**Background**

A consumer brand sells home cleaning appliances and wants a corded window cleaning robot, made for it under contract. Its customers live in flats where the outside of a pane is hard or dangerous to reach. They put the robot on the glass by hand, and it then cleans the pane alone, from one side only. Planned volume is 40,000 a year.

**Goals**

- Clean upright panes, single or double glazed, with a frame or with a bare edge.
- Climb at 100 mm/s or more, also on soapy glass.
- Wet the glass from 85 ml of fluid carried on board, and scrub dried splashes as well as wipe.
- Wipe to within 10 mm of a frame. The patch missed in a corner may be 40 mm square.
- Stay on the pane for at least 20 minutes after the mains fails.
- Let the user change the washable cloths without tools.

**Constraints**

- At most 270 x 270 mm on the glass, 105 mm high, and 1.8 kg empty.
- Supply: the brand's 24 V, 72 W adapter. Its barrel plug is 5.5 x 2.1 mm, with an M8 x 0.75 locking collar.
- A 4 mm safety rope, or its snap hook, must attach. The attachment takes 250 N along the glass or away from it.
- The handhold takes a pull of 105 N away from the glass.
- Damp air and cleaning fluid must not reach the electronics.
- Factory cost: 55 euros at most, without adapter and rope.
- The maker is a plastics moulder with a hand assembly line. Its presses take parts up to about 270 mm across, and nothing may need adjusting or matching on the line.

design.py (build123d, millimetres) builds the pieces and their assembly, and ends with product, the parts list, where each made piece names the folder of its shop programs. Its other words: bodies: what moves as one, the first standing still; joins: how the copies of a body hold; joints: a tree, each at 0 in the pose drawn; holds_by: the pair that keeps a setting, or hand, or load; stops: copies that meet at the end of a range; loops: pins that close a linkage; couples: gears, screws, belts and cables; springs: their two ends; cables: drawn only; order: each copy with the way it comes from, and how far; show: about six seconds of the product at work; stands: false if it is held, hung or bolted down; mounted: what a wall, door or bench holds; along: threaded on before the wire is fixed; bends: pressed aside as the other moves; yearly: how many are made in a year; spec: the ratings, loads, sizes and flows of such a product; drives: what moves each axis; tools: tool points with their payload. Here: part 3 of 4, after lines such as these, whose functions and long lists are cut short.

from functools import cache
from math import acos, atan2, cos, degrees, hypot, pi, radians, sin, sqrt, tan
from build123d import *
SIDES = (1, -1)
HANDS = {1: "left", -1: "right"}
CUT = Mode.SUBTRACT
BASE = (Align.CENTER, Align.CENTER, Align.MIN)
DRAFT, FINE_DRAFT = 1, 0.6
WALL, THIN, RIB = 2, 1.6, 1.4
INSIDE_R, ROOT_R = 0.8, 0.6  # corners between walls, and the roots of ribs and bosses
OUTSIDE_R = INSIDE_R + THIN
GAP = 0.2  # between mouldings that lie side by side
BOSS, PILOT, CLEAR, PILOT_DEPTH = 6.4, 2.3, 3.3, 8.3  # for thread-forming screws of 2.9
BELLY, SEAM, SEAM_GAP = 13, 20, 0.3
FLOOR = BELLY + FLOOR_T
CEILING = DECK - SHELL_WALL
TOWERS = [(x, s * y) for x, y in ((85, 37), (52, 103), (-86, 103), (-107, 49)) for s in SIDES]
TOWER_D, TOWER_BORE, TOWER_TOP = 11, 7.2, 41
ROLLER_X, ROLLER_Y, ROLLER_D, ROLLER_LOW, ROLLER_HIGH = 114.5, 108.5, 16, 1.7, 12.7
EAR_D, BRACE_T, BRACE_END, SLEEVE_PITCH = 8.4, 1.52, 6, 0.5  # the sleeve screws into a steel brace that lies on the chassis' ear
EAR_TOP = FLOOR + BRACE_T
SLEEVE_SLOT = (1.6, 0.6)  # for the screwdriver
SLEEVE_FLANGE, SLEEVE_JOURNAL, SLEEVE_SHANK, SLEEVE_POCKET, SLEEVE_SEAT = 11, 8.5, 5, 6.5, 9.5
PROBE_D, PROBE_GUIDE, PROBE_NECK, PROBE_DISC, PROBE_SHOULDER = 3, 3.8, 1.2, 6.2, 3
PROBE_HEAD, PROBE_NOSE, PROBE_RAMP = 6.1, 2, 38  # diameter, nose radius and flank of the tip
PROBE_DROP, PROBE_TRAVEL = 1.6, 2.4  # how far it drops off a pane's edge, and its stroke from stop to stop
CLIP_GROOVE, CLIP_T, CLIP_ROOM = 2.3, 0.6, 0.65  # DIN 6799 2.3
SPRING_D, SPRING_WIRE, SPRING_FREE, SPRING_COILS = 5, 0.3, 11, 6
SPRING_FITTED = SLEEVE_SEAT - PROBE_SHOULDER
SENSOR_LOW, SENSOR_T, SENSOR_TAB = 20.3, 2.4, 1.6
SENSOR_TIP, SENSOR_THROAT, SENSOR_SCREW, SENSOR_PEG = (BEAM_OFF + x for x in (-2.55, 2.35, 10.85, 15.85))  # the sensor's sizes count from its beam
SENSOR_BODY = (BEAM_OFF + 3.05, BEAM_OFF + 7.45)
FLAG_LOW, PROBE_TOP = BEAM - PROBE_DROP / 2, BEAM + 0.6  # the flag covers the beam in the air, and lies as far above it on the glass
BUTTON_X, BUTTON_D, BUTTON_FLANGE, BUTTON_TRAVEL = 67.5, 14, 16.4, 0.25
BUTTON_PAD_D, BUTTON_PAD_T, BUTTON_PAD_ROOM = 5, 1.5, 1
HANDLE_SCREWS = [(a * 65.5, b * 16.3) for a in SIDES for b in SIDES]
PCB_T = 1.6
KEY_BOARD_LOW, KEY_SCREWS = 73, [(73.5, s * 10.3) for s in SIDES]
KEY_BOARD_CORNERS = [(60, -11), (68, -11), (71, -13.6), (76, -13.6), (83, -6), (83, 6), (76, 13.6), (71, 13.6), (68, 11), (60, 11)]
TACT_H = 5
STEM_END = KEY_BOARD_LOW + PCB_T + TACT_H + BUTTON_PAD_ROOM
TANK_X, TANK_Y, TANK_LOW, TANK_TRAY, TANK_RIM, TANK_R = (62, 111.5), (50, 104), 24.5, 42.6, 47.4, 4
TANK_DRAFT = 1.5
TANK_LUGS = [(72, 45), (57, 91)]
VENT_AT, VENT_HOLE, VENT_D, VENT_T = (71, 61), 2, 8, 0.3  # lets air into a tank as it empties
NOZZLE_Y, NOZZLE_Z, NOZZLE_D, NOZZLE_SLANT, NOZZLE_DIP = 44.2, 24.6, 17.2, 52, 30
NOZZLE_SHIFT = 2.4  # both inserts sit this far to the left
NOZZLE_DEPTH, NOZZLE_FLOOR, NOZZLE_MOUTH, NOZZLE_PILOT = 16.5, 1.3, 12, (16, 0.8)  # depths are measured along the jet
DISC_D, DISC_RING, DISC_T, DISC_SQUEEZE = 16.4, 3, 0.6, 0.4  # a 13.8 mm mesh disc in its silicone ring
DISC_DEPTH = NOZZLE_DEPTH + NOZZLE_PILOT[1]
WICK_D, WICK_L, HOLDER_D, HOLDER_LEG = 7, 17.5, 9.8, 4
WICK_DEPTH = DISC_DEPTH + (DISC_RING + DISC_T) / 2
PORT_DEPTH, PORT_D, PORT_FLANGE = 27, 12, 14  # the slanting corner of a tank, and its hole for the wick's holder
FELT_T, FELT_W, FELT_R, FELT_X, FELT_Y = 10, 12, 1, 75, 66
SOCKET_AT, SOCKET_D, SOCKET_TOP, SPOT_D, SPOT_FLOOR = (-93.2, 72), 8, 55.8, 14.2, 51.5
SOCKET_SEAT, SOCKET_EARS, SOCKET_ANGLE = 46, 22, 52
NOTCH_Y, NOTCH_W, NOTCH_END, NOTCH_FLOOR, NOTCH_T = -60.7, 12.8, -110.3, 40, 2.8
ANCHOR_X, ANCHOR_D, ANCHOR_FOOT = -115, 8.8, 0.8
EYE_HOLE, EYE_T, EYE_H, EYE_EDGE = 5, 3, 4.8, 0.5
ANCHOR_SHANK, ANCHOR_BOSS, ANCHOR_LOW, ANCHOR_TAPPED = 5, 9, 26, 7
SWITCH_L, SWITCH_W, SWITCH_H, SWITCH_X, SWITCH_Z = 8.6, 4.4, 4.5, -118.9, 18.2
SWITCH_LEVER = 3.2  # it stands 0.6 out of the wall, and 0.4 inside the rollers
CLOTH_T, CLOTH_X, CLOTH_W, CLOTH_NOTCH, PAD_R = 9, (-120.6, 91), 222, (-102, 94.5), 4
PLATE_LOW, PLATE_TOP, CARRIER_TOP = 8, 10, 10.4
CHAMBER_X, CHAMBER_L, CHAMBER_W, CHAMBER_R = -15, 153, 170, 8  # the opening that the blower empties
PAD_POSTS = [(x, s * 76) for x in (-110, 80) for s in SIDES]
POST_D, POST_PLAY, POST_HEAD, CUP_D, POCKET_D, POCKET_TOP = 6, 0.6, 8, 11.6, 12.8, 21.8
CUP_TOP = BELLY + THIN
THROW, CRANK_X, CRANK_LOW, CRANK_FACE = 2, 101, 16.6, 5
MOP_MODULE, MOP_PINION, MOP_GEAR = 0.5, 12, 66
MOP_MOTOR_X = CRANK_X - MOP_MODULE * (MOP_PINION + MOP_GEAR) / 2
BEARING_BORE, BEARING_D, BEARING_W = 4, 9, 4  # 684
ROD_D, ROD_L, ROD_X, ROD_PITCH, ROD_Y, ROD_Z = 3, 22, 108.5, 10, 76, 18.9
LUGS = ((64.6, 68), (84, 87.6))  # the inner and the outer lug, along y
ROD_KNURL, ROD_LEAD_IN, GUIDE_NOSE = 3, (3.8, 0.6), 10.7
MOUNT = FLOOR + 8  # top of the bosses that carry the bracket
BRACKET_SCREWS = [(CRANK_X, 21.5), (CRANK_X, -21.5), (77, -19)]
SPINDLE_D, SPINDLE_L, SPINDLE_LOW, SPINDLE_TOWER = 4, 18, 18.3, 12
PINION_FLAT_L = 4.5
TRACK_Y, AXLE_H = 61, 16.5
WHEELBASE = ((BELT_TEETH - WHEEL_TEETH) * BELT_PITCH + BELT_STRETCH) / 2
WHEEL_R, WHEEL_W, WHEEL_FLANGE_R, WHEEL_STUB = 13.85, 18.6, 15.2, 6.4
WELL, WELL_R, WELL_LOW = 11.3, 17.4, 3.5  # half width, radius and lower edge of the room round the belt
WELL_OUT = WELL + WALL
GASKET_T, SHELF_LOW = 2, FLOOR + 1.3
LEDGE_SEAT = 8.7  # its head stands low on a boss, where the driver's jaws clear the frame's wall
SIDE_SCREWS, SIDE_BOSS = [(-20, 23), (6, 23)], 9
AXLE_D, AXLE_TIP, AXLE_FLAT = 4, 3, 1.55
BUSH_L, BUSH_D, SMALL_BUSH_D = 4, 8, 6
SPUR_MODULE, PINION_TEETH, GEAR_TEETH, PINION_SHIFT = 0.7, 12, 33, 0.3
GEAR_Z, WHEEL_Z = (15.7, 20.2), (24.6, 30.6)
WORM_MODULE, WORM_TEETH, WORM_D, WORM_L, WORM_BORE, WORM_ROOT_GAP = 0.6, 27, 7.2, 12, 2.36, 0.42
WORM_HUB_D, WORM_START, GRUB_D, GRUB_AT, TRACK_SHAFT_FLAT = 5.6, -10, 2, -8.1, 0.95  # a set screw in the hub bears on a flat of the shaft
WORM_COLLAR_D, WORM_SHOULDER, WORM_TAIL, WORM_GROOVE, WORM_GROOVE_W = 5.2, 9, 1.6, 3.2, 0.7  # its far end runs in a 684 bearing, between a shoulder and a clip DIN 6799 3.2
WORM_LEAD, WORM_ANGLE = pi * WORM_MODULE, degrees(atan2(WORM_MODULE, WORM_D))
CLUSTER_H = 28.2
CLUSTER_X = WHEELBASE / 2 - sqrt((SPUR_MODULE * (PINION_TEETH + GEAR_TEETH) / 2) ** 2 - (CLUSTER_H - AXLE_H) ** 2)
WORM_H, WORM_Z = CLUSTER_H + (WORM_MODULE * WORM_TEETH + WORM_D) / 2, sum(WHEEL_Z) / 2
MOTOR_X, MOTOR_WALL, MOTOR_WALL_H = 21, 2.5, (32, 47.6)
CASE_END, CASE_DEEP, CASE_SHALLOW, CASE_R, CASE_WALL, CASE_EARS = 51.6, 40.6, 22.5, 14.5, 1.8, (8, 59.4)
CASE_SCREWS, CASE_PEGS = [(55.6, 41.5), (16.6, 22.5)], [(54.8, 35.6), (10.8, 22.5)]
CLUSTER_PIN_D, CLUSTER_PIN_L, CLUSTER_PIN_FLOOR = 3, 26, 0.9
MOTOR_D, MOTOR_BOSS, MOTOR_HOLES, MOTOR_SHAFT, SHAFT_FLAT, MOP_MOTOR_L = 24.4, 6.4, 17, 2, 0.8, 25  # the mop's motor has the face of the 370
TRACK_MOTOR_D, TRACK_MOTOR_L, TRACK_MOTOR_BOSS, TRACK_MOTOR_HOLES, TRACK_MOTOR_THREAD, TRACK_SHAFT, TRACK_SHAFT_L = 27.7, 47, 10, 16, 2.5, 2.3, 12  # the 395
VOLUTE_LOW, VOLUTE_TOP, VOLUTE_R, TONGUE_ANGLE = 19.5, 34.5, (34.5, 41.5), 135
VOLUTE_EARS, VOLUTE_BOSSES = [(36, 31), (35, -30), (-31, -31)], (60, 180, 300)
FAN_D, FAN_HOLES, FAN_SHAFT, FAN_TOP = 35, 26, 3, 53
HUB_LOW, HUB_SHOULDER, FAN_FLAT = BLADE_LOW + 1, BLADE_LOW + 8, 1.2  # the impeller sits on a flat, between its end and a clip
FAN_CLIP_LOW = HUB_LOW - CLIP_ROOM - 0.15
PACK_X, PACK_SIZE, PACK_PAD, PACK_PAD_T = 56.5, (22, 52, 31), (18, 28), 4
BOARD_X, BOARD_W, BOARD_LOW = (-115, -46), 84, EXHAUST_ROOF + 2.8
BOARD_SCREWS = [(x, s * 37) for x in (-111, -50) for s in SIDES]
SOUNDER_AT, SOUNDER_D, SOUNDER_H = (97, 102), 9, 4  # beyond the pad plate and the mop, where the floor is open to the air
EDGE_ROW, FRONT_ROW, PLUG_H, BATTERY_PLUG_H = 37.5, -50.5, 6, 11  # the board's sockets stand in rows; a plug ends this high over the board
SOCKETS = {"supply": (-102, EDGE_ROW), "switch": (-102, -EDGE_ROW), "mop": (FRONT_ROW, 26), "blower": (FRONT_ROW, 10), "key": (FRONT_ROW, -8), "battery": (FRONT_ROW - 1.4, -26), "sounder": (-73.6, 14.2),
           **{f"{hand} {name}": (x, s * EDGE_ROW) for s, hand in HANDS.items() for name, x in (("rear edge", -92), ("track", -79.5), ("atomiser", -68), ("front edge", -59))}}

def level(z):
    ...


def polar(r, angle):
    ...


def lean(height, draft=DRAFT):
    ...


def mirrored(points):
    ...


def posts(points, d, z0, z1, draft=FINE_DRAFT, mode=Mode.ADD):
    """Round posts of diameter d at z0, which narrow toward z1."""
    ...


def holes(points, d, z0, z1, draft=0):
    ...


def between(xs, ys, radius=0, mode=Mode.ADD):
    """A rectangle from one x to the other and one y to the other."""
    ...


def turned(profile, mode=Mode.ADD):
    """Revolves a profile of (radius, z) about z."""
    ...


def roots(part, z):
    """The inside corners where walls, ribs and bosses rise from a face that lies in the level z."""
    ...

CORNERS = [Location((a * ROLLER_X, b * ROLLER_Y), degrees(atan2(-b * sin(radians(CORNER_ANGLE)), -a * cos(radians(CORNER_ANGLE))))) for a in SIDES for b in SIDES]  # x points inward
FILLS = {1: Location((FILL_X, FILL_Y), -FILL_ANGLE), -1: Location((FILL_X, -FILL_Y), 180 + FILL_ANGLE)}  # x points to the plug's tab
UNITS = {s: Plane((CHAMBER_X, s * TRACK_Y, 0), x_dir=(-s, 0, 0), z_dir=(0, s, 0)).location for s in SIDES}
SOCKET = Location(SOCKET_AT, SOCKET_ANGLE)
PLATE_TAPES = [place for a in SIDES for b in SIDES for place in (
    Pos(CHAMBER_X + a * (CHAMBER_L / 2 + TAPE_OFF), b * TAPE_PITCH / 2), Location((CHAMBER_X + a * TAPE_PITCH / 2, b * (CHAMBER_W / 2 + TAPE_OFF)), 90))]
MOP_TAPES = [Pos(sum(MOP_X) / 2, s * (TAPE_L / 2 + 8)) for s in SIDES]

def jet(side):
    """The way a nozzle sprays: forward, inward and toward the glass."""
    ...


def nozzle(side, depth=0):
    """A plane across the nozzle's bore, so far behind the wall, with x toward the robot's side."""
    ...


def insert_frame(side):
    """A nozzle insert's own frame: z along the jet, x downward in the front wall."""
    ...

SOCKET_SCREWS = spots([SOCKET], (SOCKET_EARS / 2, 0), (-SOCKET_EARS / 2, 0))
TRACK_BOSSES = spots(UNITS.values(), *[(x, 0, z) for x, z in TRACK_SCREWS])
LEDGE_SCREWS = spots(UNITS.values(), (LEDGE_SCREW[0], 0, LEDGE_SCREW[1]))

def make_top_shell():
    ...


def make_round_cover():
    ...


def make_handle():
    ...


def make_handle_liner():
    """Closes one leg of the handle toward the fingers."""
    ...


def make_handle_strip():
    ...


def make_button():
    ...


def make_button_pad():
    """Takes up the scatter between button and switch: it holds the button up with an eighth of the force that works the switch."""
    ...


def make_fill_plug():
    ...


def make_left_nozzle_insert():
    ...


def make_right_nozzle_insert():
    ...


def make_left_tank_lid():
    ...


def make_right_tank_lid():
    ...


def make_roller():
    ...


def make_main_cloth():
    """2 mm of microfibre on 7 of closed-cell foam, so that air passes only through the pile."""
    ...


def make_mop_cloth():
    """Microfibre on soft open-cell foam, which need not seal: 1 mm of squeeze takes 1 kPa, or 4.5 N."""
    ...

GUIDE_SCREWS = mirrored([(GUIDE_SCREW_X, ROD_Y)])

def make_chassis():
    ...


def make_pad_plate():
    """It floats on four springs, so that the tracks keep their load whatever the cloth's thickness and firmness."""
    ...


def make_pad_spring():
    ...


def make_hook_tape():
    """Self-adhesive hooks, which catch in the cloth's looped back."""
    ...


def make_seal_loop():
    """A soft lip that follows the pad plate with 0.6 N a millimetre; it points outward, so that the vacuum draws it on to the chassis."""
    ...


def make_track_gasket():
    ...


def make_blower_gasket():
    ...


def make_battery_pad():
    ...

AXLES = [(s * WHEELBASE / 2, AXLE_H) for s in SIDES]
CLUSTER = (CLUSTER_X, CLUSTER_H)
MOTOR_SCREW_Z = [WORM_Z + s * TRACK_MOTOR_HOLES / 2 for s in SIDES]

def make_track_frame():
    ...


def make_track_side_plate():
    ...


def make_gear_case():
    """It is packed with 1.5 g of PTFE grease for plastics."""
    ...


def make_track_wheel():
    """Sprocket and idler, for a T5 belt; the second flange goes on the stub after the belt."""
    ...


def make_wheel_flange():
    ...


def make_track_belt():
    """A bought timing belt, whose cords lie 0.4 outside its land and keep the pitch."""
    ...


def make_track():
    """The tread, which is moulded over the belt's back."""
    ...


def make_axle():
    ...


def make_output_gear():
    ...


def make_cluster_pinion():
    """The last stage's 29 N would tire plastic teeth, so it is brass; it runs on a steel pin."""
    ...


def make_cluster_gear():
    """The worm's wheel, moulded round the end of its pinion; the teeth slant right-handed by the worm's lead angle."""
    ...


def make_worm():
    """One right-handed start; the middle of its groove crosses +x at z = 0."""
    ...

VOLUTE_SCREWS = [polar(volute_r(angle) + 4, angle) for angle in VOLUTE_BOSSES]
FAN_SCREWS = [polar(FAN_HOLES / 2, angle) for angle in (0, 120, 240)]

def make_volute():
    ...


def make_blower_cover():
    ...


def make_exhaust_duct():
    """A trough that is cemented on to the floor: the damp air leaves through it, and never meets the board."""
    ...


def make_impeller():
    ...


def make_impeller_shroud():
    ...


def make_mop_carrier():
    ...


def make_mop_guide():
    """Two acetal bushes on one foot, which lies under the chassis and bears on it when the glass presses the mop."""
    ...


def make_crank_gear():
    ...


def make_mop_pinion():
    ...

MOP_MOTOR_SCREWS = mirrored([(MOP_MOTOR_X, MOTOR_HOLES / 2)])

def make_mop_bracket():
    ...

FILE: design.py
# Tanks
def tank_body(side, inset=0.0):
    """A tank's outside, or with an inset its room; the corner behind the nozzle is cut off square to the jet, up to a tray under the filler."""
    with BuildPart() as corner:
        with BuildSketch(level(TANK_TRAY + inset)):
            between((TANK_X[0] - 20, TANK_X[1] + 20), (side * (TANK_Y[0] - 20), side * (TANK_Y[1] + 20)))
        extrude(amount=TANK_LOW - TANK_TRAY - 5)
        split(bisect_by=nozzle(side, PORT_DEPTH + inset), keep=Keep.TOP)
        fillet(corner.edges().group_by(Axis.Z)[-1].sort_by_distance(nozzle(side, PORT_DEPTH).origin)[0], INSIDE_R + inset)
    with BuildPart() as body:
        with BuildSketch(level(TANK_RIM)):
            between((TANK_X[0] + inset, TANK_X[1] - inset), (side * (TANK_Y[0] + inset), side * (TANK_Y[1] - inset)), TANK_R - inset)
        extrude(amount=TANK_LOW + inset - TANK_RIM, taper=TANK_DRAFT)
        add(corner.part, mode=CUT)
        fillet(body.edges(Select.NEW) + body.edges().group_by(Axis.Z)[0], OUTSIDE_R - inset)
    return body.part


def tank(side):
    lugs = [(x, side * y) for x, y in TANK_LUGS]
    with BuildPart() as tub:
        add(tank_body(side))
        with BuildSketch(level(TANK_RIM)):
            for (x, y), (dx, dy) in zip(lugs, ((0, 3 * side), (3, 0))):
                SlotCenterPoint((x + dx, y + dy), (x, y), 7.6)
        extrude(amount=-WALL)
        fillet(roots(tub.part, TANK_RIM - WALL), INSIDE_R)
        add(tank_body(side, THIN), mode=CUT)
        holes(lugs, CLEAR, TANK_RIM - WALL, TANK_RIM)
        with BuildSketch(nozzle(side, PORT_DEPTH)):
            Circle(PORT_D / 2)
        extrude(amount=-THIN, mode=CUT)
    return tub.part


def make_left_tank():
    return tank(1)


def make_right_tank():
    return tank(-1)


def felt_corners(side):
    """A cross whose arms reach the walls of the tank; the front one ends under the wick."""
    inset, floor = THIN + 1, TANK_LOW + THIN
    port = nozzle(side, PORT_DEPTH + THIN + 0.5)
    slant = lambda y: min(port.origin.X - (port.z_dir.Y * (side * y - port.origin.Y) + port.z_dir.Z * (floor - port.origin.Z)) / port.z_dir.X, TANK_X[1] - inset)
    (x0, x1), (y0, y1) = ((middle - FELT_W / 2, middle + FELT_W / 2) for middle in (FELT_X, FELT_Y + side * NOZZLE_SHIFT))
    back, inner, outer = TANK_X[0] + inset, TANK_Y[0] + inset, TANK_Y[1] - inset
    corners = [(back, y0), (x0, y0), (x0, inner), (x1, inner), (x1, y0), (slant(y0), y0), (slant(y1), y1), (x1, y1), (x1, outer), (x0, outer), (x0, y1), (back, y1)]
    return [(round(x, 1), side * y) for x, y in corners[::side]]


def tank_felt(side):
    """It draws the fluid from whichever wall is lowest to the wick, which is pressed into its top."""
    with BuildPart() as felt:
        with BuildSketch() as outline:
            Polygon(*felt_corners(side), align=None)
            fillet(outline.vertices(), FELT_R)
        extrude(amount=FELT_T)
    return felt.part


def make_left_tank_felt():
    return tank_felt(1)


def make_right_tank_felt():
    return tank_felt(-1)


HOLDER_FLOOR, WICK_END = DISC_DEPTH + DISC_RING - DISC_SQUEEZE, WICK_DEPTH + WICK_L
HOLDER_RIM, HOLDER_END, HOLDER_NOTCH = NOZZLE_D / 2 + 1.3, WICK_END + SPRING_FITTED + 1.3, (5, 3.4, 3)
HOLDER_BORE = [(NOZZLE_PILOT[0] / 2 + 0.1, NOZZLE_DEPTH), (NOZZLE_PILOT[0] / 2 + 0.05, HOLDER_FLOOR), (WICK_D / 2 + 0.6, HOLDER_FLOOR), (WICK_D / 2 + 0.3, HOLDER_FLOOR + 0.3), (WICK_D / 2 + 0.1, WICK_END + 1),
               (SPRING_D / 2 + 0.25, WICK_END + 2), (SPRING_D / 2 + 0.15, WICK_END + SPRING_FITTED), (0, WICK_END + SPRING_FITTED)]  # radius and depth


def make_wick_holder():
    """It clamps the disc's ring on the nozzle and reaches into the tank, where the wick lies bare between two legs; z is along the jet, from the front wall."""
    rim, tube, tail, end = HOLDER_RIM, HOLDER_D / 2, SPRING_D / 2 + 1.5, HOLDER_END
    outside = [(0, end), (1.5, end), (tail, end - 0.5), (tail, WICK_END + 3), (tube, WICK_END + 1.5), (tube, HOLDER_FLOOR + RIB + 0.2), (rim, HOLDER_FLOOR + RIB), (rim, NOZZLE_DEPTH)]
    with BuildPart() as holder:
        turned([(r, -depth) for r, depth in outside + HOLDER_BORE])
        for s in SIDES:
            with BuildSketch(Plane((0, s * HOLDER_LEG / 2, 0), x_dir=(0, 0, -1), z_dir=(0, s, 0))):
                between((PORT_DEPTH + THIN + 2.2, WICK_END), (-HOLDER_D, HOLDER_D))
            extrude(amount=HOLDER_D / 2, taper=-3, mode=CUT)
        with Locations((-rim, 0, -NOZZLE_DEPTH)):  # a notch for the disc's leads
            Box(*HOLDER_NOTCH[:2], 2 * HOLDER_NOTCH[2], mode=CUT)
    return holder.part


def make_wick_seal():
    """A grommet between the tank and the wick's holder, squeezed by a fifth; z is along the jet, from the tank's face."""
    bore, body, flange = HOLDER_D / 2 - 0.15, PORT_D / 2 + 0.12, PORT_FLANGE / 2
    with BuildPart() as seal:
        turned([(bore + 0.4, 1), (bore, 0.5), (bore, -THIN - 1.2), (body - 0.3, -THIN - 1.2), (body + 0.4, -THIN), (body, -THIN), (body, 0), (flange, 0), (flange, 1)])
    return seal.part


# Corner units and anchor
SLEEVE_CHAMFER, SLEEVE_RUN_OUT = 0.3, BELLY + 1.2


def make_roller_sleeve():
    low, c = ROLLER_LOW - 0.1, SLEEVE_CHAMFER
    bore, pocket, shank, journal, flange = PROBE_D / 2 + 0.1, SLEEVE_POCKET / 2, SLEEVE_SHANK / 2, SLEEVE_JOURNAL / 2, SLEEVE_FLANGE / 2
    with BuildPart() as sleeve:  # its shank is threaded M5 x 0.5
        turned([(pocket, low), (flange, low), (flange, low + 1), (journal, low + 1), (journal, BELLY - c), (journal - c, BELLY), (shank, BELLY), (shank, EAR_TOP - c), (shank - c, EAR_TOP), (bore, EAR_TOP), (bore, SLEEVE_SEAT), (pocket, SLEEVE_SEAT)])
        with Locations((0, 0, low)):
            Box(SLEEVE_FLANGE + 1, SLEEVE_SLOT[0], 2 * SLEEVE_SLOT[1], mode=CUT)
    return sleeve.part


BRACE_CORNERS = [(-EAR_D / 2, -EAR_D / 2, EAR_D / 2 - 0.1), (SENSOR_SCREW, -EAR_D / 2, 10), (SENSOR_PEG + BRACE_END / 2, -BRACE_END / 2, 2)]  # x, y and radius
BRACE_CORNERS += [(x, -y, r) for x, y, r in reversed(BRACE_CORNERS)]
BRACE_HOLES = [(SENSOR_SCREW, 2.4), (SENSOR_PEG, 2)]


def make_corner_brace():
    """The sleeve's nut; it leads the knock of a frame or a fall past the ear, into the floor."""
    with BuildPart() as brace:
        with BuildSketch() as outline:
            Polygon(*[(x, y) for x, y, _ in BRACE_CORNERS], align=None)
            for x, y, r in BRACE_CORNERS:
                fillet(outline.vertices().sort_by_distance((x, y))[0], r)
        extrude(amount=BRACE_T)
        for x, d in [(0, SLEEVE_SHANK), *BRACE_HOLES]:
            holes([(x, 0)], d, 0, BRACE_T)
    return brace.part


def make_probe():
    """Only the pane can lift the flag clear, so a broken lead, a dead lamp or dirt reads as an edge. Its flank rides back up over the pane's edge."""
    r, guide, disc, neck, groove, head = (d / 2 for d in (PROBE_D, PROBE_GUIDE, PROBE_DISC, PROBE_NECK, CLIP_GROOVE, PROBE_HEAD))
    nose = Vector(0, PROBE_NOSE - PROBE_DROP) + Vector(polar(PROBE_NOSE, PROBE_RAMP - 90))
    rim, under, stop, collar = nose.Y + (head - nose.X) * tan(radians(PROBE_RAMP)), PROBE_SHOULDER - 1.2, SLEEVE_SEAT - PROBE_TRAVEL, EAR_TOP + CLIP_ROOM
    with BuildPart() as probe:  # the disc runs in the sleeve's pocket, and the groove takes the clip
        with BuildSketch(Plane.XZ):
            with BuildLine():
                tip = RadiusArc((0, -PROBE_DROP), nose, -PROBE_NOSE)
                Polyline(tip @ 1, (head, rim), (head, under - 1), (r, under - 1), (r, under), (disc, under), (disc, PROBE_SHOULDER), (guide, PROBE_SHOULDER), (guide, stop), (r, stop),
                         (r, EAR_TOP), (groove, EAR_TOP), (groove, collar), (r, collar), (r, collar + 0.7), (neck, collar + 1.4), (neck, FLAG_LOW), (r, FLAG_LOW), (r, PROBE_TOP - 0.2), (r - 0.2, PROBE_TOP), (0, PROBE_TOP), tip @ 0)
            make_face()
        revolve(axis=Axis.Z)
    return probe.part


def make_probe_spring():
    with BuildPart() as spring:
        posts([(0, 0)], SPRING_D, 0, SPRING_FITTED, 0)
        holes([(0, 0)], SPRING_D - 2 * SPRING_WIRE, 0, SPRING_FITTED)
    return spring.part


ANCHOR_DRILLED, ANCHOR_EDGE = ANCHOR_TAPPED + 2, 0.3
ANCHOR_END = ANCHOR_LOW - NOTCH_FLOOR - GAP  # the shank stands out of its seat, so that the screw clamps steel


def make_rope_anchor():
    r, shank, c = ANCHOR_D / 2, ANCHOR_SHANK / 2, ANCHOR_EDGE
    with BuildPart() as anchor:  # its shank is knurled against turning and tapped M3
        with BuildSketch(Plane.XZ):
            with BuildLine():
                dome = CenterArc((0, EYE_H), r, 0, 90)
                Polyline(dome @ 1, (0, ANCHOR_END), (shank - c, ANCHOR_END), (shank, ANCHOR_END + c), (shank, 0), (r, 0), dome @ 0)
            make_face()
        revolve(axis=Axis.Z)
        with BuildSketch(level(ANCHOR_FOOT)):
            for s in SIDES:
                between((-ANCHOR_D, ANCHOR_D), (s * EYE_T / 2, s * ANCHOR_D))
        extrude(amount=EYE_H + r, mode=CUT)
        with Locations(*[Plane((0, s * EYE_T / 2, EYE_H), z_dir=(0, s, 0)) for s in SIDES]):
            CounterSinkHole(EYE_HOLE / 2, EYE_HOLE / 2 + EYE_EDGE, EYE_T, 90)
        holes([(0, 0)], 2.5, ANCHOR_END, ANCHOR_END + ANCHOR_DRILLED)
        holes([(0, 0)], 3, ANCHOR_END, ANCHOR_END + ANCHOR_TAPPED)
    return anchor.part


# Boards
def make_main_board():
    with BuildPart() as board:
        with BuildSketch():
            between(BOARD_X, (-BOARD_W / 2, BOARD_W / 2), 2)
        extrude(amount=PCB_T)
        holes(BOARD_SCREWS, 3.2, 0, PCB_T)
    return board.part


def make_key_board():
    with BuildPart() as board:
        with BuildSketch():
            Polygon(*KEY_BOARD_CORNERS, align=None)
        extrude(amount=PCB_T)
        holes(KEY_SCREWS, 2.4, 0, PCB_T)
    return board.part


# Bought parts
def pan_screw(d, length, head, height, point):
    with BuildPart() as screw:
        turned([(0, -length), (d / 2 - point[0], -length), (d / 2, point[1] - length), (d / 2, 0), (head / 2, 0), (head / 2, 0.5 * height), (0.33 * head, height), (0, height)])
        with BuildSketch(level(height)):  # cross recess
            Rectangle(0.5 * head, 0.12 * head)
            Rectangle(0.12 * head, 0.5 * head)
        extrude(amount=-0.6 * height, mode=CUT)
    return screw.part


def make_screw():
    return pan_screw(2.9, 9.5, 5.5, 2.4, (1.15, 2.3))


def make_handle_screw():
    return pan_screw(2.9, 13, 5.5, 2.4, (1.15, 2.3))


def make_small_screw():
    return pan_screw(2.2, 6.5, 4.2, 1.8, (0.9, 1.75))


def make_sensor_screw():
    return pan_screw(2.2, 9.5, 4.2, 1.8, (0.9, 1.75))


def make_pad_screw():
    with BuildPart() as screw:
        add(pan_screw(2.9, 8, 5.5, 2.4, (1.15, 2.3)))
        posts([(0, 0)], POST_HEAD, 0, 0.8, 0)
    return screw.part


def make_track_motor_screw():
    return pan_screw(TRACK_MOTOR_THREAD, 5, 5, 2.1, (0.3, 0.3))


def make_motor_screw():
    return pan_screw(3, 5, 5.6, 2.4, (0.35, 0.35))


def make_anchor_screw():
    return pan_screw(3, 6, 5.6, 2.4, (0.35, 0.35))


def make_set_screw():
    r = GRUB_D / 2
    with BuildPart() as screw:
        turned([(0, -2), (r - 0.25, -2), (r, -1.75), (r, 0), (0, 0)])
        with BuildSketch():
            RegularPolygon(0.45, 6, major_radius=False)
        extrude(amount=-0.8, mode=CUT)
    return screw.part


def ring(bore, outside, length, edge=0.0):
    with BuildPart() as part:
        Cylinder(outside / 2, length, align=BASE)
        if bore:
            holes([(0, 0)], bore, 0, length)
        if edge:
            chamfer(part.edges().filter_by(GeomType.CIRCLE), edge)
    return part.part


def make_washer():
    return ring(3.2, 7, 0.5)


def make_bush():
    return ring(AXLE_D, BUSH_D, BUSH_L, 0.2)


def make_small_bush():
    return ring(AXLE_TIP, SMALL_BUSH_D, BUSH_L, 0.2)


def make_cluster_pin():
    return ring(0, CLUSTER_PIN_D, CLUSTER_PIN_L, 0.3)


def knurled_pin(d, length, knurl):
    """A dowel with a straight knurl at its lower end."""
    with BuildPart() as pin:
        add(ring(0, d, length, 0.3))
        with BuildSketch():
            with PolarLocations(d / 2, 12):
                Rectangle(0.2, 0.2, rotation=45)
        extrude(amount=knurl, mode=CUT)
    return pin.part


def make_mop_rod():
    return knurled_pin(ROD_D, ROD_L, ROD_KNURL)


def make_crank_spindle():
    return knurled_pin(SPINDLE_D, SPINDLE_L, MOUNT - 0.3 - SPINDLE_LOW)


def make_bearing_inner_ring():
    return ring(BEARING_BORE, 5.6, BEARING_W)


def make_bearing_outer_ring():
    return ring(5.7, BEARING_D, BEARING_W, 0.3)


def e_clip(groove, outside):
    with BuildPart() as clip:
        with BuildSketch():
            Circle(outside / 2)
            Circle(groove / 2, mode=CUT)
            Polygon((0, -0.41 * groove), (outside / 2, -0.56 * groove), (outside / 2, 0.56 * groove), (0, 0.41 * groove), align=None, mode=CUT)
        extrude(amount=CLIP_T)
    return clip.part


def make_clip():
    return e_clip(CLIP_GROOVE, 6)


def make_worm_clip():
    return e_clip(WORM_GROOVE, 7)


def make_tank_vent():
    return ring(0, VENT_D, VENT_T)


def motor_can(d, length, boss, shaft, pitch, thread):
    """Its face lies on z = 0, with a boss and two tapped holes; the can lies below."""
    with BuildPart() as can:
        posts([(0, 0)], d, -length, 0, 0)
        fillet(can.edges().filter_by(GeomType.CIRCLE), 0.8)
        posts([(0, 0)], boss, -length - 1.5, 1.5, 0)
        holes([(0, 0)], shaft + 0.04, -length - 1.5, 1.5)
        holes([(s * pitch / 2, 0) for s in SIDES], thread, -4, 0)
        with Locations(*[(0, s * 9, -length - 1) for s in SIDES]):  # terminals
            Box(2, 0.5, 2)
    return can.part


def make_track_motor():
    with BuildPart() as motor:
        add(motor_can(TRACK_MOTOR_D, TRACK_MOTOR_L, TRACK_MOTOR_BOSS, TRACK_SHAFT, TRACK_MOTOR_HOLES, TRACK_MOTOR_THREAD))
        back = -TRACK_MOTOR_L - 1.5
        posts([(0, 0)], TRACK_MOTOR_D - 2.7, back - 1.2, back, 0)  # the encoder's board, with its Hall switch and socket
        holes([(0, 0)], TRACK_SHAFT + 1, back - 1.2, back)
        with Locations((8, 0, back - 2.7)):
            Box(1.6, 4, 3)
        with Locations((-8.3, 0, back - 3.7)):
            Box(3.6, 9, 5)
    return motor.part


def make_track_motor_rotor():
    back = -TRACK_MOTOR_L - 3.7
    with BuildPart() as rotor:
        posts([(0, 0)], TRACK_SHAFT, back, TRACK_SHAFT_L, 0)
        chamfer(rotor.edges().group_by(Axis.Z)[-1], 0.15)
        with BuildSketch(level(TRACK_SHAFT_L)):
            between((TRACK_SHAFT_FLAT, TRACK_SHAFT), (-TRACK_SHAFT, TRACK_SHAFT))
        extrude(amount=-9, mode=CUT)
        posts([(0, 0)], 11, back - 2.5, back, 0)  # the encoder's magnet
    return rotor.part


def make_mop_motor():
    return motor_can(MOTOR_D, MOP_MOTOR_L, MOTOR_BOSS, MOTOR_SHAFT, MOTOR_HOLES, 3)


def make_mop_motor_rotor():
    end = MOUNT + WALL - CRANK_LOW
    with BuildPart() as rotor:
        posts([(0, 0)], MOTOR_SHAFT, -MOP_MOTOR_L - 1, end, 0)
        chamfer(rotor.edges().group_by(Axis.Z)[-1], 0.15)
        with BuildSketch(level(end)):
            between((SHAFT_FLAT, MOTOR_SHAFT), (-MOTOR_SHAFT, MOTOR_SHAFT))
        extrude(amount=-PINION_FLAT_L, mode=CUT)
    return rotor.part


FAN_SEAT = VOLUTE_TOP + WALL


def make_blower_stator():
    with BuildPart() as stator:
        posts([(0, 0)], FAN_D + 1, FAN_SEAT, FAN_SEAT + 4, 0)  # the base holds the driver
        posts([(0, 0)], 10, FAN_SEAT + 4, FAN_TOP - 2.5, 0)  # the tube holds two ball bearings
        with BuildSketch(level(FAN_SEAT + 6.5)):  # nine wound poles
            Circle(6.5)
            with PolarLocations(9.5, 9):
                Rectangle(8.6, 4.4)
        extrude(amount=7)
        with Locations((-FAN_D / 2 - 2, 0, FAN_SEAT + 3.3)):  # the lead's grommet
            Box(4, 7, 1.4)
        holes([(0, 0)], FAN_SHAFT + 0.04, FAN_SEAT, FAN_TOP)
        holes(FAN_SCREWS, 3, FAN_SEAT, FAN_SEAT + 4)
    return stator.part

def make_blower_rotor():
    r, shaft, groove, end = FAN_D / 2, FAN_SHAFT / 2, CLIP_GROOVE / 2, FAN_CLIP_LOW - 1.2
    with BuildPart() as rotor:
        turned([(0, end), (shaft - 0.2, end), (shaft, end + 0.2), (shaft, FAN_CLIP_LOW), (groove, FAN_CLIP_LOW), (groove, FAN_CLIP_LOW + CLIP_ROOM), (shaft, FAN_CLIP_LOW + CLIP_ROOM),
                (shaft, FAN_TOP - 1.5), (r - 3.1, FAN_TOP - 1.5), (r - 3.1, FAN_SEAT + 5), (r, FAN_SEAT + 5), (r, FAN_TOP - 1), (r - 1, FAN_TOP), (0, FAN_TOP)])
        with BuildSketch(level(end)):
            between((-FAN_SHAFT, FAN_SHAFT), (FAN_FLAT, FAN_SHAFT))
        extrude(amount=HUB_SHOULDER - end, mode=CUT)
    return rotor.part


def make_battery():
    with BuildPart() as pack:
        Box(*PACK_SIZE, align=BASE)
        fillet(pack.edges(), 2)
    return pack.part


def make_sounder():
    with BuildPart() as sounder:  # its port faces down
        posts([(0, 0)], SOUNDER_D, 0, SOUNDER_H, 0)
        holes([(0, 0)], 2, 0, 1)
    return sounder.part


def make_edge_sensor():
    """A slotted optical switch on a foot; its beam, 0.5 wide, passes beside the probe's axis, where the flag is and the neck is not."""
    low = SENSOR_LOW - EAR_TOP
    with BuildPart() as sensor:
        with BuildSketch(level(low)):
            between((SENSOR_TIP, SENSOR_BODY[1]), (-3.7, 3.7))
            between((SENSOR_TIP - 1, SENSOR_THROAT), (-1.9, 1.9), mode=CUT)
        extrude(amount=SENSOR_T)
        with BuildSketch():
            between(SENSOR_BODY, (-3.7, 3.7))
        extrude(amount=low)
        with BuildSketch():
            between((SENSOR_BODY[0] + 1, SENSOR_PEG + 2.3), (-3, 3), 1)
        extrude(amount=SENSOR_TAB)
        for x, d in BRACE_HOLES:
            holes([(x, 0)], d, 0, SENSOR_TAB)
    return sensor.part


def make_atomiser():
    """A piezo mesh disc in its silicone ring; it sprays along z, and its front lies on z = 0."""
    r, inner, front, back = DISC_D / 2, 5, (DISC_T - DISC_RING) / 2, (-DISC_T - DISC_RING) / 2
    with BuildPart() as atomiser:
        turned([(1, front), (inner, front), (inner + 0.5, 0), (r, 0), (r, -DISC_RING), (inner, -DISC_RING), (inner, back), (1, back)])
    return atomiser.part


def make_wick():
    return ring(0, WICK_D, WICK_L)


def make_dc_socket():
    """Takes a barrel plug of 5.5 x 2.1, whose locking collar screws on to the M8 x 0.75 of its nose."""
    top = SOCKET_TOP - SOCKET_SEAT
    with BuildPart() as socket:
        with BuildSketch():
            SlotCenterToCenter(SOCKET_EARS, 6)
            Circle(5.5)
        extrude(amount=-THIN)
        posts([(0, 0)], 9, -7, -THIN, 0)
        posts([(0, 0)], SOCKET_D, 0, top, 0)
        holes([(0, 0)], 5.6, top - 9, top)
        posts([(0, 0)], 2, top - 9, top - 1.2, 0)
        holes([(s * SOCKET_EARS / 2, 0) for s in SIDES], 2.4, -THIN, 0)
    return socket.part


def make_battery_switch():
    with BuildPart() as body:  # the lever points to z and slides along x
        Box(SWITCH_L, SWITCH_W, SWITCH_H, align=(Align.CENTER, Align.CENTER, Align.MAX))
        Box(4.2, 1.7, 2, mode=CUT)
        with Locations(*[(x, 0, -SWITCH_H - 1.5) for x in (-2, 0, 2)]):
            Box(0.6, 0.4, 3)
    return body.part


def make_battery_switch_lever():
    with BuildPart() as lever:
        with Locations((-1, 0, -0.95)):
            Box(2, 1.5, SWITCH_LEVER + 0.95, align=BASE)
    return lever.part


def make_tactile_switch():
    with BuildPart() as body:
        Box(6, 6, 3.5, align=BASE)
        holes([(0, 0)], 3.7, 2.2, 3.5)
        with GridLocations(7.4, 4.5, 2, 2):
            Box(1.6, 0.7, 0.3, align=BASE)
    return body.part


def make_tactile_switch_plunger():
    with BuildPart() as plunger:
        posts([(0, 0)], 3.5, 2.7, TACT_H, 0)
    return plunger.part


# The robot hangs on an upright pane that lies in y = 0, with its lower rollers at z = 0.
UPRIGHT = Location((0, 0, ROLLER_Y + ROLLER_D / 2), (90, 0, 0))
OVER = Rot(180, 0, 0)
UNIT = {s: UPRIGHT * place for s, place in UNITS.items()}
CORNER = [UPRIGHT * place for place in CORNERS]
MOTOR_SEAT = Plane((MOTOR_X, WORM_H, WORM_Z), x_dir=(0, 0, 1), z_dir=(1, 0, 0)).location
MOP_MOTOR_SEAT = Pos(MOP_MOTOR_X, 0, MOUNT + WALL) * Rot(0, 0, 90) * OVER
SWITCH_SEAT = Plane((SWITCH_X, NOTCH_Y, SWITCH_Z), x_dir=(0, 1, 0), z_dir=(-1, 0, 0)).location
MOP_TAGS = MOUNT + WALL + MOP_MOTOR_L + 1.3
PINION_TURN = 180 / MOP_PINION
KEY_SEAT = Pos(BUTTON_X, 0, KEY_BOARD_LOW + PCB_T)

# Teeth in mesh: the cluster is clocked to the output gear, and the worm to the cluster, with its set screw on top.
MESH_ANGLE = degrees(atan2(CLUSTER_H - AXLE_H, CLUSTER_X - WHEELBASE / 2))
CLUSTER_TURN = MESH_ANGLE + 180 + (MESH_ANGLE * GEAR_TEETH / 360 % 1 + 2.5) * 360 / PINION_TEETH
WORM_TURN = -360 * ((90 - CLUSTER_TURN) * WORM_TEETH / 360 % 1)
WORM_SEAT = Plane((CLUSTER_X, WORM_H, WORM_Z), x_dir=(0, -1, 0), z_dir=(1, 0, 0)).location * Rot(0, 0, WORM_TURN)


def at(points, z, turn=Location(), frames=(UPRIGHT,)):
    return [frame * Pos(x, y, z) * turn for frame in frames for x, y in points]


def in_units(*places):
    return [UNIT[s] * place for s in SIDES for place in places]


def on_jets(depth):
    return [UPRIGHT * nozzle(s, depth).location for s in SIDES]


if __name__ == "__main__":
    screw, small_screw, clip, spring, inner_ring, outer_ring = make_screw(), make_small_screw(), make_clip(), make_probe_spring(), make_bearing_inner_ring(), make_bearing_outer_ring()
    copies = lambda piece, places: [place * piece for place in places]
    units, here = UNIT.values(), [(0, 0)]
    assembly = Compound(children=[
        UPRIGHT * make_chassis(),  # Chassis-1
        UPRIGHT * make_top_shell(),  # Top shell-1
        UPRIGHT * make_round_cover(),  # Round cover-1
        UPRIGHT * make_handle(),  # Handle-1
        *copies(make_handle_liner(), [UPRIGHT, UPRIGHT * Rot(0, 0, 180)]),  # Handle liner
        UPRIGHT * make_handle_strip(),  # Handle strip-1
        UPRIGHT * Pos(BUTTON_X, 0) * make_button(),  # Button-1
        UPRIGHT * Pos(BUTTON_X, 0, STEM_END - BUTTON_PAD_T) * make_button_pad(),  # Button pad-1
        UPRIGHT * Pos(0, 0, KEY_BOARD_LOW) * make_key_board(),  # Key board-1
        UPRIGHT * KEY_SEAT * make_tactile_switch(),  # Tactile switch-1
        UPRIGHT * KEY_SEAT * make_tactile_switch_plunger(),  # Tactile switch plunger-1
        *copies(make_fill_plug(), [UPRIGHT * place for place in FILLS.values()]),  # Fill plug
        UPRIGHT * make_left_tank(),  # Left tank-1
        UPRIGHT * make_right_tank(),  # Right tank-1
        UPRIGHT * make_left_tank_lid(),  # Left tank lid-1
        UPRIGHT * make_right_tank_lid(),  # Right tank lid-1
        *copies(make_tank_vent(), at(mirrored([VENT_AT]), TANK_RIM + THIN)),  # Tank vent
        UPRIGHT * insert_frame(1) * make_left_nozzle_insert(),  # Left nozzle insert-1
        UPRIGHT * insert_frame(-1) * make_right_nozzle_insert(),  # Right nozzle insert-1
        UPRIGHT * Pos(0, 0, TANK_LOW + THIN) * make_left_tank_felt(),  # Left tank felt-1
        UPRIGHT * Pos(0, 0, TANK_LOW + THIN) * make_right_tank_felt(),  # Right tank felt-1
        *copies(make_atomiser(), on_jets(DISC_DEPTH)),  # Atomiser
        *copies(make_wick_holder(), on_jets(0)),  # Wick holder
        *copies(make_wick(), on_jets(WICK_END)),  # Wick
        *copies(spring, on_jets(WICK_END + SPRING_FITTED)),  # Wick spring
        *copies(make_wick_seal(), on_jets(PORT_DEPTH)),  # Wick seal
        UPRIGHT * SOCKET * Pos(0, 0, SOCKET_SEAT) * make_dc_socket(),  # DC socket-1
        UPRIGHT * Pos(ANCHOR_X, NOTCH_Y, NOTCH_FLOOR) * make_rope_anchor(),  # Rope anchor-1
        UPRIGHT * Pos(ANCHOR_X, NOTCH_Y, NOTCH_FLOOR + ANCHOR_END) * OVER * make_washer(),  # Washer-1
        UPRIGHT * Pos(ANCHOR_X, NOTCH_Y, NOTCH_FLOOR + ANCHOR_END - 0.5) * OVER * make_anchor_screw(),  # Anchor screw, nylon patch-1
        UPRIGHT * SWITCH_SEAT * make_battery_switch(),  # Battery switch-1
        UPRIGHT * SWITCH_SEAT * make_battery_switch_lever(),  # Battery switch lever-1
        UPRIGHT * Pos(PACK_X, 0, FLOOR) * make_battery(),  # Battery-1
        UPRIGHT * Pos(PACK_X, 0, FLOOR + PACK_SIZE[2]) * make_battery_pad(),  # Battery pad-1
        UPRIGHT * Pos(0, 0, BOARD_LOW) * make_main_board(),  # Main board-1
        UPRIGHT * Pos(*SOUNDER_AT, FLOOR) * make_sounder(),  # Sounder-1
        *copies(make_roller(), CORNER),  # Roller
        *copies(make_roller_sleeve(), CORNER),  # Roller sleeve
        *copies(make_corner_brace(), at(here, FLOOR, frames=CORNER)),  # Corner brace
        *copies(make_probe(), CORNER),  # Probe
        *copies(spring, at(here, PROBE_SHOULDER, frames=CORNER)),  # Probe spring
        *copies(clip, at(here, EAR_TOP, Rot(0, 0, 180), CORNER)),  # Probe clip
        *copies(make_edge_sensor(), at(here, EAR_TOP, frames=CORNER)),  # Edge sensor
        UPRIGHT * make_pad_plate(),  # Pad plate-1
        *copies(make_pad_spring(), at(PAD_POSTS, CUP_TOP)),  # Pad spring
        UPRIGHT * Pos(CHAMBER_X, 0, PLATE_TOP) * make_seal_loop(),  # Seal loop-1
        *copies(make_hook_tape(), [UPRIGHT * Pos(0, 0, PLATE_LOW) * place for place in PLATE_TAPES + MOP_TAPES]),  # Hook tape
        UPRIGHT * Pos(0, 0, PLATE_LOW - CLOTH_T) * make_main_cloth(),  # Main cloth-1
        UPRIGHT * Pos(0, 0, PLATE_LOW - CLOTH_T) * make_mop_cloth(),  # Mop cloth-1
        UPRIGHT * make_mop_carrier(),  # Mop carrier-1
        *copies(make_mop_guide(), at(mirrored([(ROD_X, ROD_Y)]), BELLY)),  # Mop guide
        *copies(make_mop_rod(), [UPRIGHT * Pos(ROD_X + a * ROD_PITCH / 2, s * LUGS[1][1], ROD_Z) * Rot(90 * s, 0, 0) for s in SIDES for a in SIDES]),  # Mop rod
        UPRIGHT * Pos(CRANK_X, 0) * make_crank_gear(),  # Crank gear-1
        UPRIGHT * Pos(CRANK_X, 0, SPINDLE_LOW) * make_crank_spindle(),  # Crank spindle-1
        UPRIGHT * Pos(CRANK_X + THROW, 0, FLOOR - BEARING_W) * inner_ring,  # Crank bearing inner ring-1
        UPRIGHT * Pos(CRANK_X + THROW, 0, FLOOR - BEARING_W) * outer_ring,  # Crank bearing outer ring-1
        UPRIGHT * make_mop_bracket(),  # Mop bracket-1
        UPRIGHT * MOP_MOTOR_SEAT * make_mop_motor(),  # Mop motor-1
        UPRIGHT * MOP_MOTOR_SEAT * Rot(0, 0, -PINION_TURN) * make_mop_motor_rotor(),  # Mop motor rotor-1
        UPRIGHT * Pos(MOP_MOTOR_X, 0, CRANK_LOW) * Rot(0, 0, PINION_TURN) * make_mop_pinion(),  # Mop pinion-1
        UPRIGHT * Pos(0, 0, FLOOR) * make_blower_gasket(),  # Blower gasket-1
        UPRIGHT * make_volute(),  # Volute-1
        UPRIGHT * make_blower_cover(),  # Blower cover-1
        UPRIGHT * make_exhaust_duct(),  # Exhaust duct-1
        UPRIGHT * make_impeller(),  # Impeller-1
        UPRIGHT * make_impeller_shroud(),  # Impeller shroud-1
        UPRIGHT * Pos(0, 0, FAN_CLIP_LOW) * Rot(0, 0, 90) * clip,  # Impeller clip-1
        UPRIGHT * make_blower_stator(),  # Blower motor stator-1
        UPRIGHT * make_blower_rotor(),  # Blower motor rotor-1
        *copies(make_track_gasket(), [UPRIGHT * Location((CHAMBER_X, s * TRACK_Y, FLOOR), 90 - 90 * s) for s in SIDES]),  # Track gasket
        *copies(make_track_frame(), units),  # Track frame
        *copies(make_track_side_plate(), units),  # Track side plate
        *copies(make_gear_case(), units),  # Gear case
        *copies(make_track(), at([(0, AXLE_H)], 0, frames=units)),  # Track
        *copies(make_track_belt(), at([(0, AXLE_H)], 0, frames=units)),  # Track belt
        *copies(make_track_wheel(), at(AXLES, 0, frames=units)),  # Track wheel
        *copies(make_wheel_flange(), at(AXLES, -WHEEL_W / 2 - RIB, frames=units)),  # Wheel flange
        *copies(make_axle(), at(AXLES, 0, frames=units)),  # Axle
        *copies(make_output_gear(), at(AXLES[:1], GEAR_Z[0], frames=units)),  # Output gear
        *copies(make_cluster_gear(), at([CLUSTER], 0, Rot(0, 0, CLUSTER_TURN), units)),  # Cluster gear
        *copies(make_cluster_pinion(), at([CLUSTER], 0, Rot(0, 0, CLUSTER_TURN), units)),  # Cluster pinion
        *copies(make_cluster_pin(), at([CLUSTER], CASE_DEEP - CASE_WALL - CLUSTER_PIN_L, frames=units)),  # Cluster pin
        *copies(make_worm(), in_units(WORM_SEAT)),  # Worm
        *copies(inner_ring, in_units(WORM_SEAT * Pos(0, 0, WORM_SHOULDER))),  # Worm bearing inner ring
        *copies(outer_ring, in_units(WORM_SEAT * Pos(0, 0, WORM_SHOULDER))),  # Worm bearing outer ring
        *copies(make_worm_clip(), in_units(WORM_SEAT * Pos(0, 0, WORM_SHOULDER + BEARING_W))),  # Worm clip
        *copies(make_track_motor(), in_units(MOTOR_SEAT)),  # Track motor
        *copies(make_track_motor_rotor(), in_units(WORM_SEAT * Pos(0, 0, MOTOR_X - CLUSTER_X))),  # Track motor rotor
        *copies(make_set_screw(), in_units(WORM_SEAT * Pos(TRACK_SHAFT_FLAT + 2, 0, GRUB_AT) * Rot(0, 90, 0))),  # Set screw, thread lock
        *copies(make_bush(), at(AXLES, WELL, frames=units)),  # Bush
        *copies(make_bush(), at([(CRANK_X, 0)], MOUNT) + at([(CRANK_X, 0)], MOUNT + SPINDLE_TOWER - BUSH_L)),  # Bush
        *copies(make_small_bush(), at(AXLES, -WELL - BUSH_L, frames=units)),  # Small bush
        *copies(make_track_motor_screw(), in_units(*[MOTOR_SEAT * Pos(z - WORM_Z, 0, MOTOR_WALL + 0.1 - lean(z - WELL_OUT, FINE_DRAFT)) for z in MOTOR_SCREW_Z])),  # Track motor screw, nylon patch
        *copies(make_motor_screw(), at(MOP_MOTOR_SCREWS, MOUNT, OVER) + at(FAN_SCREWS, VOLUTE_TOP, OVER)),  # Motor screw, nylon patch
        *copies(screw, at(SIDE_SCREWS, WELL - SIDE_BOSS - WALL, OVER, units)),  # Side plate screw
        *copies(screw, at(CASE_SCREWS, WELL_OUT + WALL, frames=units)),  # Gear case screw
        *copies(screw, at(TRACK_BOSSES, SHELF_LOW + WALL)),  # Track screw
        *copies(make_handle_screw(), at(LEDGE_SCREWS, LEDGE_SEAT, OVER)),  # Ledge screw
        *copies(screw, at(VOLUTE_SCREWS, FAN_SEAT) + at(VOLUTE_EARS, VOLUTE_LOW + WALL)),  # Blower screw
        *copies(screw, at(GUIDE_SCREWS, BELLY - THIN, OVER) + at(BRACKET_SCREWS, MOUNT + WALL)),  # Mop screw
        *copies(screw, at(BOARD_SCREWS, BOARD_LOW + PCB_T)),  # Board screw
        *copies(screw, at(mirrored(TANK_LUGS), TANK_RIM - WALL, OVER)),  # Tank screw
        *copies(screw, at(TOWERS, TOWER_TOP - WALL, OVER)),  # Shell screw
        *copies(make_pad_screw(), at(PAD_POSTS, BELLY, OVER)),  # Pad screw
        *copies(make_handle_screw(), at(HANDLE_SCREWS, CEILING, OVER)),  # Handle screw
        *copies(make_sensor_screw(), at([(SENSOR_SCREW, 0)], EAR_TOP + SENSOR_TAB, frames=CORNER)),  # Sensor screw
        *copies(small_screw, at(KEY_SCREWS, KEY_BOARD_LOW, OVER) + at(SOCKET_SCREWS, SOCKET_SEAT - THIN, OVER)),  # Small screw
    ])


def point(x, y, z, frame=UPRIGHT):
    return list((frame * Pos(x, y, z)).position)


def way(x, y, z, frame=UPRIGHT):
    return list(Vector(point(x, y, z, frame)) - frame.position)


def named(piece, *numbers):
    return [f"{piece}-{n}" for n in numbers]


def every(piece, count):
    return named(piece, *range(1, count + 1))


def hinge(name, centre, axis, on="frame"):
    return {"name": name, "type": "hinge", "on": on, "moves": name, "at": centre, "axis": axis}


def put(copies, direction=None, travel=40):
    step = {"put": [copies] if isinstance(copies, str) else copies}
    return {**step, "from": direction, "travel": travel} if direction else step


def group(name, direction, travel, *steps):
    """What is built aside, and then goes in as one."""
    flat = [one for step in steps for one in (step if isinstance(step, list) else [step])]
    return [{"group": name, "steps": flat}, put("@" + name, direction, travel)]


def lead(d, finish, *corners):
    """A cable along straights, with bends of over three diameters at the corners."""
    corners = [Vector(corner) for corner in corners]
    runs = [(b - a).normalized() for a, b in zip(corners, corners[1:])]
    through = [(corners[0], runs[0])]
    for corner, before, after in zip(corners[1:], runs, runs[1:]):
        setback = 3.1 * d * tan(radians(before.get_angle(after)) / 2)
        through += [(corner - before * setback, before), (corner + after * setback, after)]
    return {"d": d, "finish": finish, "through": [["frame", point(*p), way(*run)] for p, run in through + [(corners[-1], runs[-1])]]}


def cores(d, pitch, colours, *corners):
    """Cores side by side, which spread to the pitch of their plug at the end."""
    corners = [Vector(corner) for corner in corners]
    across = [Vector(a.Y - b.Y, b.X - a.X) for a, b in zip(corners, corners[1:])]
    across = [n.normalized() if n.length > 0.01 else None for n in across]  # an upright run keeps its neighbour's
    shifts = []
    for k, (before, after) in enumerate(zip([None] + across, across + [None])):
        before, after = before or after, after or before
        shifts.append(before and (before + after) / (1 + before.dot(after)) * (1.05 * d if k < len(corners) - 2 else pitch))
    shifts = [shift or shifts[k - 1 if k else 1] for k, shift in enumerate(shifts)]
    return [lead(d, f"{colour} plastic", *(corner + shift * ((len(colours) - 1) / 2 - k) for corner, shift in zip(corners, shifts))) for k, colour in enumerate(colours)]


def into(socket, height, aside=0, plug=PLUG_H):
    """The last two corners of a lead: over its socket on the main board, and down to its plug."""
    x, y = SOCKETS[socket]
    return (x, y + aside, height), (x, y + aside, BOARD_LOW + PCB_T + plug)


ABOVE, BELOW, LEFTWARD = way(0, 0, 1), way(0, 0, -1), way(0, 1, 0)


def track_unit(s):
    n, hand = (3 - s) // 2, HANDS[s]
    drive, idle, worm = 2 * n - 1, 2 * n, UNIT[s] * WORM_SEAT
    out, inward, ahead, behind = (way(*v, UNIT[s]) for v in ((0, 0, 1), (0, 0, -1), (1, 0, 0), (-1, 0, 0)))
    spindle, screwed_in = group(f"{hand} worm", ahead, 24, put(f"Worm-{n}"), put([f"Worm bearing inner ring-{n}", f"Worm bearing outer ring-{n}"], ahead, 10), put(f"Worm clip-{n}", way(-1, 0, 0, worm), 8))
    return group(
        f"{hand} track unit", ABOVE, 60,
        put(f"Track frame-{n}"), put(named("Bush", drive, idle), inward),
        group(f"{hand} sprocket", inward, 45, put(f"Axle-{drive}"), put(f"Track wheel-{drive}", inward, 30)),
        group(f"{hand} idler", inward, 45, put(f"Axle-{idle}"), put(f"Track wheel-{idle}", inward, 30)),
        put(f"Output gear-{n}", out),  # the press still reaches the axle's other end
        group(f"{hand} belt", inward, 30, put(f"Track belt-{n}"), {"put": [f"Track-{n}"], "in_place": "poured"}),  # the tread comes moulded on its belt
        put(named("Wheel flange", drive, idle), inward, 15),
        group(f"{hand} side", inward, 25, put(f"Track side plate-{n}"), put(named("Small bush", drive, idle), out, 20)), put(named("Side plate screw", drive, idle), inward, 30),
        put([f"Track motor-{n}", f"Track motor rotor-{n}"], behind, 25), put(named("Track motor screw, nylon patch", drive, idle), ahead, 20),
        group(f"{hand} cluster", out, 40, put(f"Cluster pinion-{n}"), put(f"Cluster gear-{n}", out, 10)),
        spindle, {**screwed_in, "lead": WORM_LEAD, "at": point(0, 0, 0, worm)}, put(f"Set screw, thread lock-{n}", way(1, 0, 0, worm), 10),
        group(f"{hand} case", out, 40, put(f"Gear case-{n}"), put(f"Cluster pin-{n}", inward, 30)),
        put(named("Gear case screw", drive, idle), out))


def spray_unit(s):
    n, hand, along = (3 - s) // 2, HANDS[s].capitalize(), way(*jet(s))
    return group(
        f"{hand} spray unit", BELOW, 50,
        put(f"{hand} tank-1"), put(f"{hand} tank felt-1", ABOVE, 25), put(f"{hand} tank lid-1", ABOVE, 10), put(f"Tank vent-{n}", ABOVE, 10), put(f"Wick seal-{n}", along, 10),
        group(f"{hand} nozzle", along, 25, put(f"Wick holder-{n}"), put(f"Wick spring-{n}", along, 30), put(f"Wick-{n}", along, 25), put(f"Atomiser-{n}", along, 10), put(f"{hand} nozzle insert-1", along, 10)))


def side_leads(s):
    hand, motor, rim = HANDS[s], (UNITS[s] * MOTOR_SEAT * Pos(-10.1, 0, -TRACK_MOTOR_L - 5.2)).position, nozzle(s, DISC_DEPTH + 0.8)
    low = SENSOR_LOW + SENSOR_T / 2 + 0.1
    front, rear = ([(CORNERS[k + (1 - s) // 2] * Pos(x, 0, low)).position for x in (SENSOR_BODY[1], far)] for k, far in ((0, 16), (2, 22)))
    over = lambda socket, y, z: [(SOCKETS[f"{hand} {socket}"][0], s * y, z), *into(f"{hand} {socket}", z)]
    return [lead(2.4, "black rubber", motor, (motor.X, s * 58, WORM_H), *over("track", 58, 45)),
            *cores(1.1, 2, ("red", "black"), rim.origin - rim.x_dir * DISC_D / 2, rim.origin - rim.x_dir * 22, (92, s * 28.5, 42), (60, s * 28.5, 42), (30, s * 45.5, 41), *over("atomiser", 45.5, 41)),
            lead(1.6, "grey plastic", *front, (66, s * 94, low), (54, s * 84, low), (54, s * 84, 40), (54, s * 50, 40), *over("front edge", 50, 43)),
            lead(1.6, "grey plastic", *rear, (-88, s * 52, 43), *into(f"{hand} rear edge", 43))]


def moulded(folder, material="ABS", finish="#1d1d1f plastic"):
    return {"folder": folder, "material": material, "finish": finish}


def unit(name, material, finish, grams, **more):
    return {"bought": name, "material": material, "finish": finish, "grams": grams, **more}


def tapped(points, z0, z1, d=3, pitch=0.5, male=False):
    return [{"male": male, "d": d, "pitch": pitch, "from": [x, y, z0], "to": [x, y, z1]} for x, y in points]


TEAL, ACETAL, WHITE = "#4fb8bb", "acetal (POM)", "white plastic"
TRACK_MOTOR = "brushed DC motor 395, 24 V 10 W, 6000 rpm, 16 mN m, with flatted shaft, Hall encoder and suppression capacitors"
MOP_MOTOR = "brushed DC motor 24.4 x 25, 24 V 3 W, 6000 rpm, 5 mN m, with flatted shaft and suppression capacitors"
BLOWER_MOTOR = "brushless outrunner motor 2807, 24 V 50 W, 20000 rpm, with ball bearings, flatted shaft, built-in driver and tacho output"
SLIDE_SWITCH, TACT_SWITCH = "miniature slide switch with solder lugs, 2 mm travel, 30 V 0.5 A", "tactile key 6 x 6 x 5 with gull-wing leads, 3.4 N"
TAPPING = {"bought": "TAPPING 2.9x9.5"}

product = {
    "name": "Window cleaning robot",
    "yearly": 40000,
    "pieces": {
        "Chassis": moulded("chassis"),
        "Top shell": moulded("top_shell"),
        "Round cover": moulded("round_cover", finish="#101012 glossy plastic"),
        "Handle": moulded("handle"),
        "Handle liner": moulded("handle_liner"),
        "Handle strip": moulded("handle_strip", finish="#77787a plastic"),
        "Button": moulded("button", "PC", f"{TEAL} plastic"),
        "Fill plug": moulded("fill_plug", "silicone", f"{TEAL} rubber"),
        "Left tank": moulded("left_tank"),
        "Right tank": moulded("right_tank"),
        "Left tank lid": moulded("left_tank_lid"),
        "Right tank lid": moulded("right_tank_lid"),
        "Left nozzle insert": moulded("left_nozzle_insert"),
        "Right nozzle insert": moulded("right_nozzle_insert"),
        "Wick holder": moulded("wick_holder"),
        "Wick seal": moulded("wick_seal", "silicone", "white rubber"),
        "Roller": moulded("roller", ACETAL),
        "Probe": moulded("probe", ACETAL),
        "Pad plate": moulded("pad_plate"),
        "Mop carrier": moulded("mop_carrier", "PBT-GF30"),
        "Mop guide": moulded("mop_guide", ACETAL, WHITE),
        "Crank gear": moulded("crank_gear", ACETAL, WHITE),
        "Mop pinion": moulded("mop_pinion", "PA6", "#d9cfb0 plastic"),
        "Mop bracket": moulded("mop_bracket", finish="grey plastic"),
        "Volute": moulded("volute", "PBT-GF30", "grey plastic"),
        "Blower cover": moulded("blower_cover", "PBT-GF30", "grey plastic"),
        "Exhaust duct": moulded("exhaust_duct", finish="grey plastic"),
        "Impeller": moulded("impeller", "PBT-GF30", "#d9cfb0 plastic"),
        "Impeller shroud": moulded("impeller_shroud", "PBT-GF30", "#d9cfb0 plastic"),
        "Track frame": moulded("track_frame", "PBT-GF30", "dark grey plastic"),
        "Track side plate": moulded("track_side_plate", "PBT-GF30", "dark grey plastic"),
        "Gear case": moulded("gear_case", "PBT-GF30", "dark grey plastic"),
        "Track wheel": moulded("track_wheel", ACETAL, WHITE),
        "Wheel flange": moulded("wheel_flange", ACETAL, WHITE),
        "Cluster gear": moulded("cluster_gear", ACETAL, WHITE),
        "Track": moulded("track", "rubber CR", "#8a8c90 rubber"),
        "Seal loop": moulded("seal_loop", "rubber EPDM", "black rubber"),
        "Output gear": {"folder": "output_gear", "material": "sintered steel", "finish": "steel"},
        "Cluster pinion": {"folder": "cluster_pinion", "material": "brass C360", "finish": "brass"},
        "Worm": {"folder": "worm", "material": "brass C360", "finish": "brass"},
        "Axle": {"folder": "axle", "material": "stainless steel 303", "finish": "stainless steel"},
        "Roller sleeve": {"folder": "roller_sleeve", "material": "brass C360", "finish": "brass", "threads": tapped([(0, 0)], EAR_TOP, SLEEVE_RUN_OUT, SLEEVE_SHANK, SLEEVE_PITCH, True)},
        "Corner brace": {"folder": "corner_brace", "material": "galvanised steel DX51D", "finish": "zinc steel", "threads": tapped([(0, 0)], 0, BRACE_T, SLEEVE_SHANK, SLEEVE_PITCH)},
        "Rope anchor": {"folder": "rope_anchor", "material": "stainless steel 303", "finish": "blackened steel"},
        "Probe spring": {"folder": "probe_spring", "material": "stainless steel 304", "finish": "stainless steel"},
        "Wick spring": {"folder": "probe_spring", "material": "stainless steel 304", "finish": "stainless steel"},
        "Pad spring": {"folder": "pad_spring", "material": "stainless steel 304", "finish": "stainless steel"},
        "Main cloth": {"folder": "main_cloth", "material": "fabric", "finish": f"{TEAL} fabric"},  # both cloths are microfibre on foam with a looped back
        "Mop cloth": {"folder": "mop_cloth", "material": "fabric", "finish": f"{TEAL} fabric"},
        "Hook tape": {"folder": "hook_tape", "material": "fabric", "finish": "black fabric"},
        "Left tank felt": {"folder": "left_tank_felt", "material": "felt", "finish": "white felt"},
        "Right tank felt": {"folder": "right_tank_felt", "material": "felt", "finish": "white felt"},
        "Track gasket": {"folder": "track_gasket", "material": "foam", "finish": "black foam"},
        "Blower gasket": {"folder": "blower_gasket", "material": "foam", "finish": "black foam"},
        "Battery pad": {"folder": "battery_pad", "material": "foam", "finish": "black foam"},
        "Button pad": {"folder": "button_pad", "material": "foam", "finish": "black foam"},
        "Main board": {"folder": "main_board", "material": "FR4", "finish": "green plastic"},
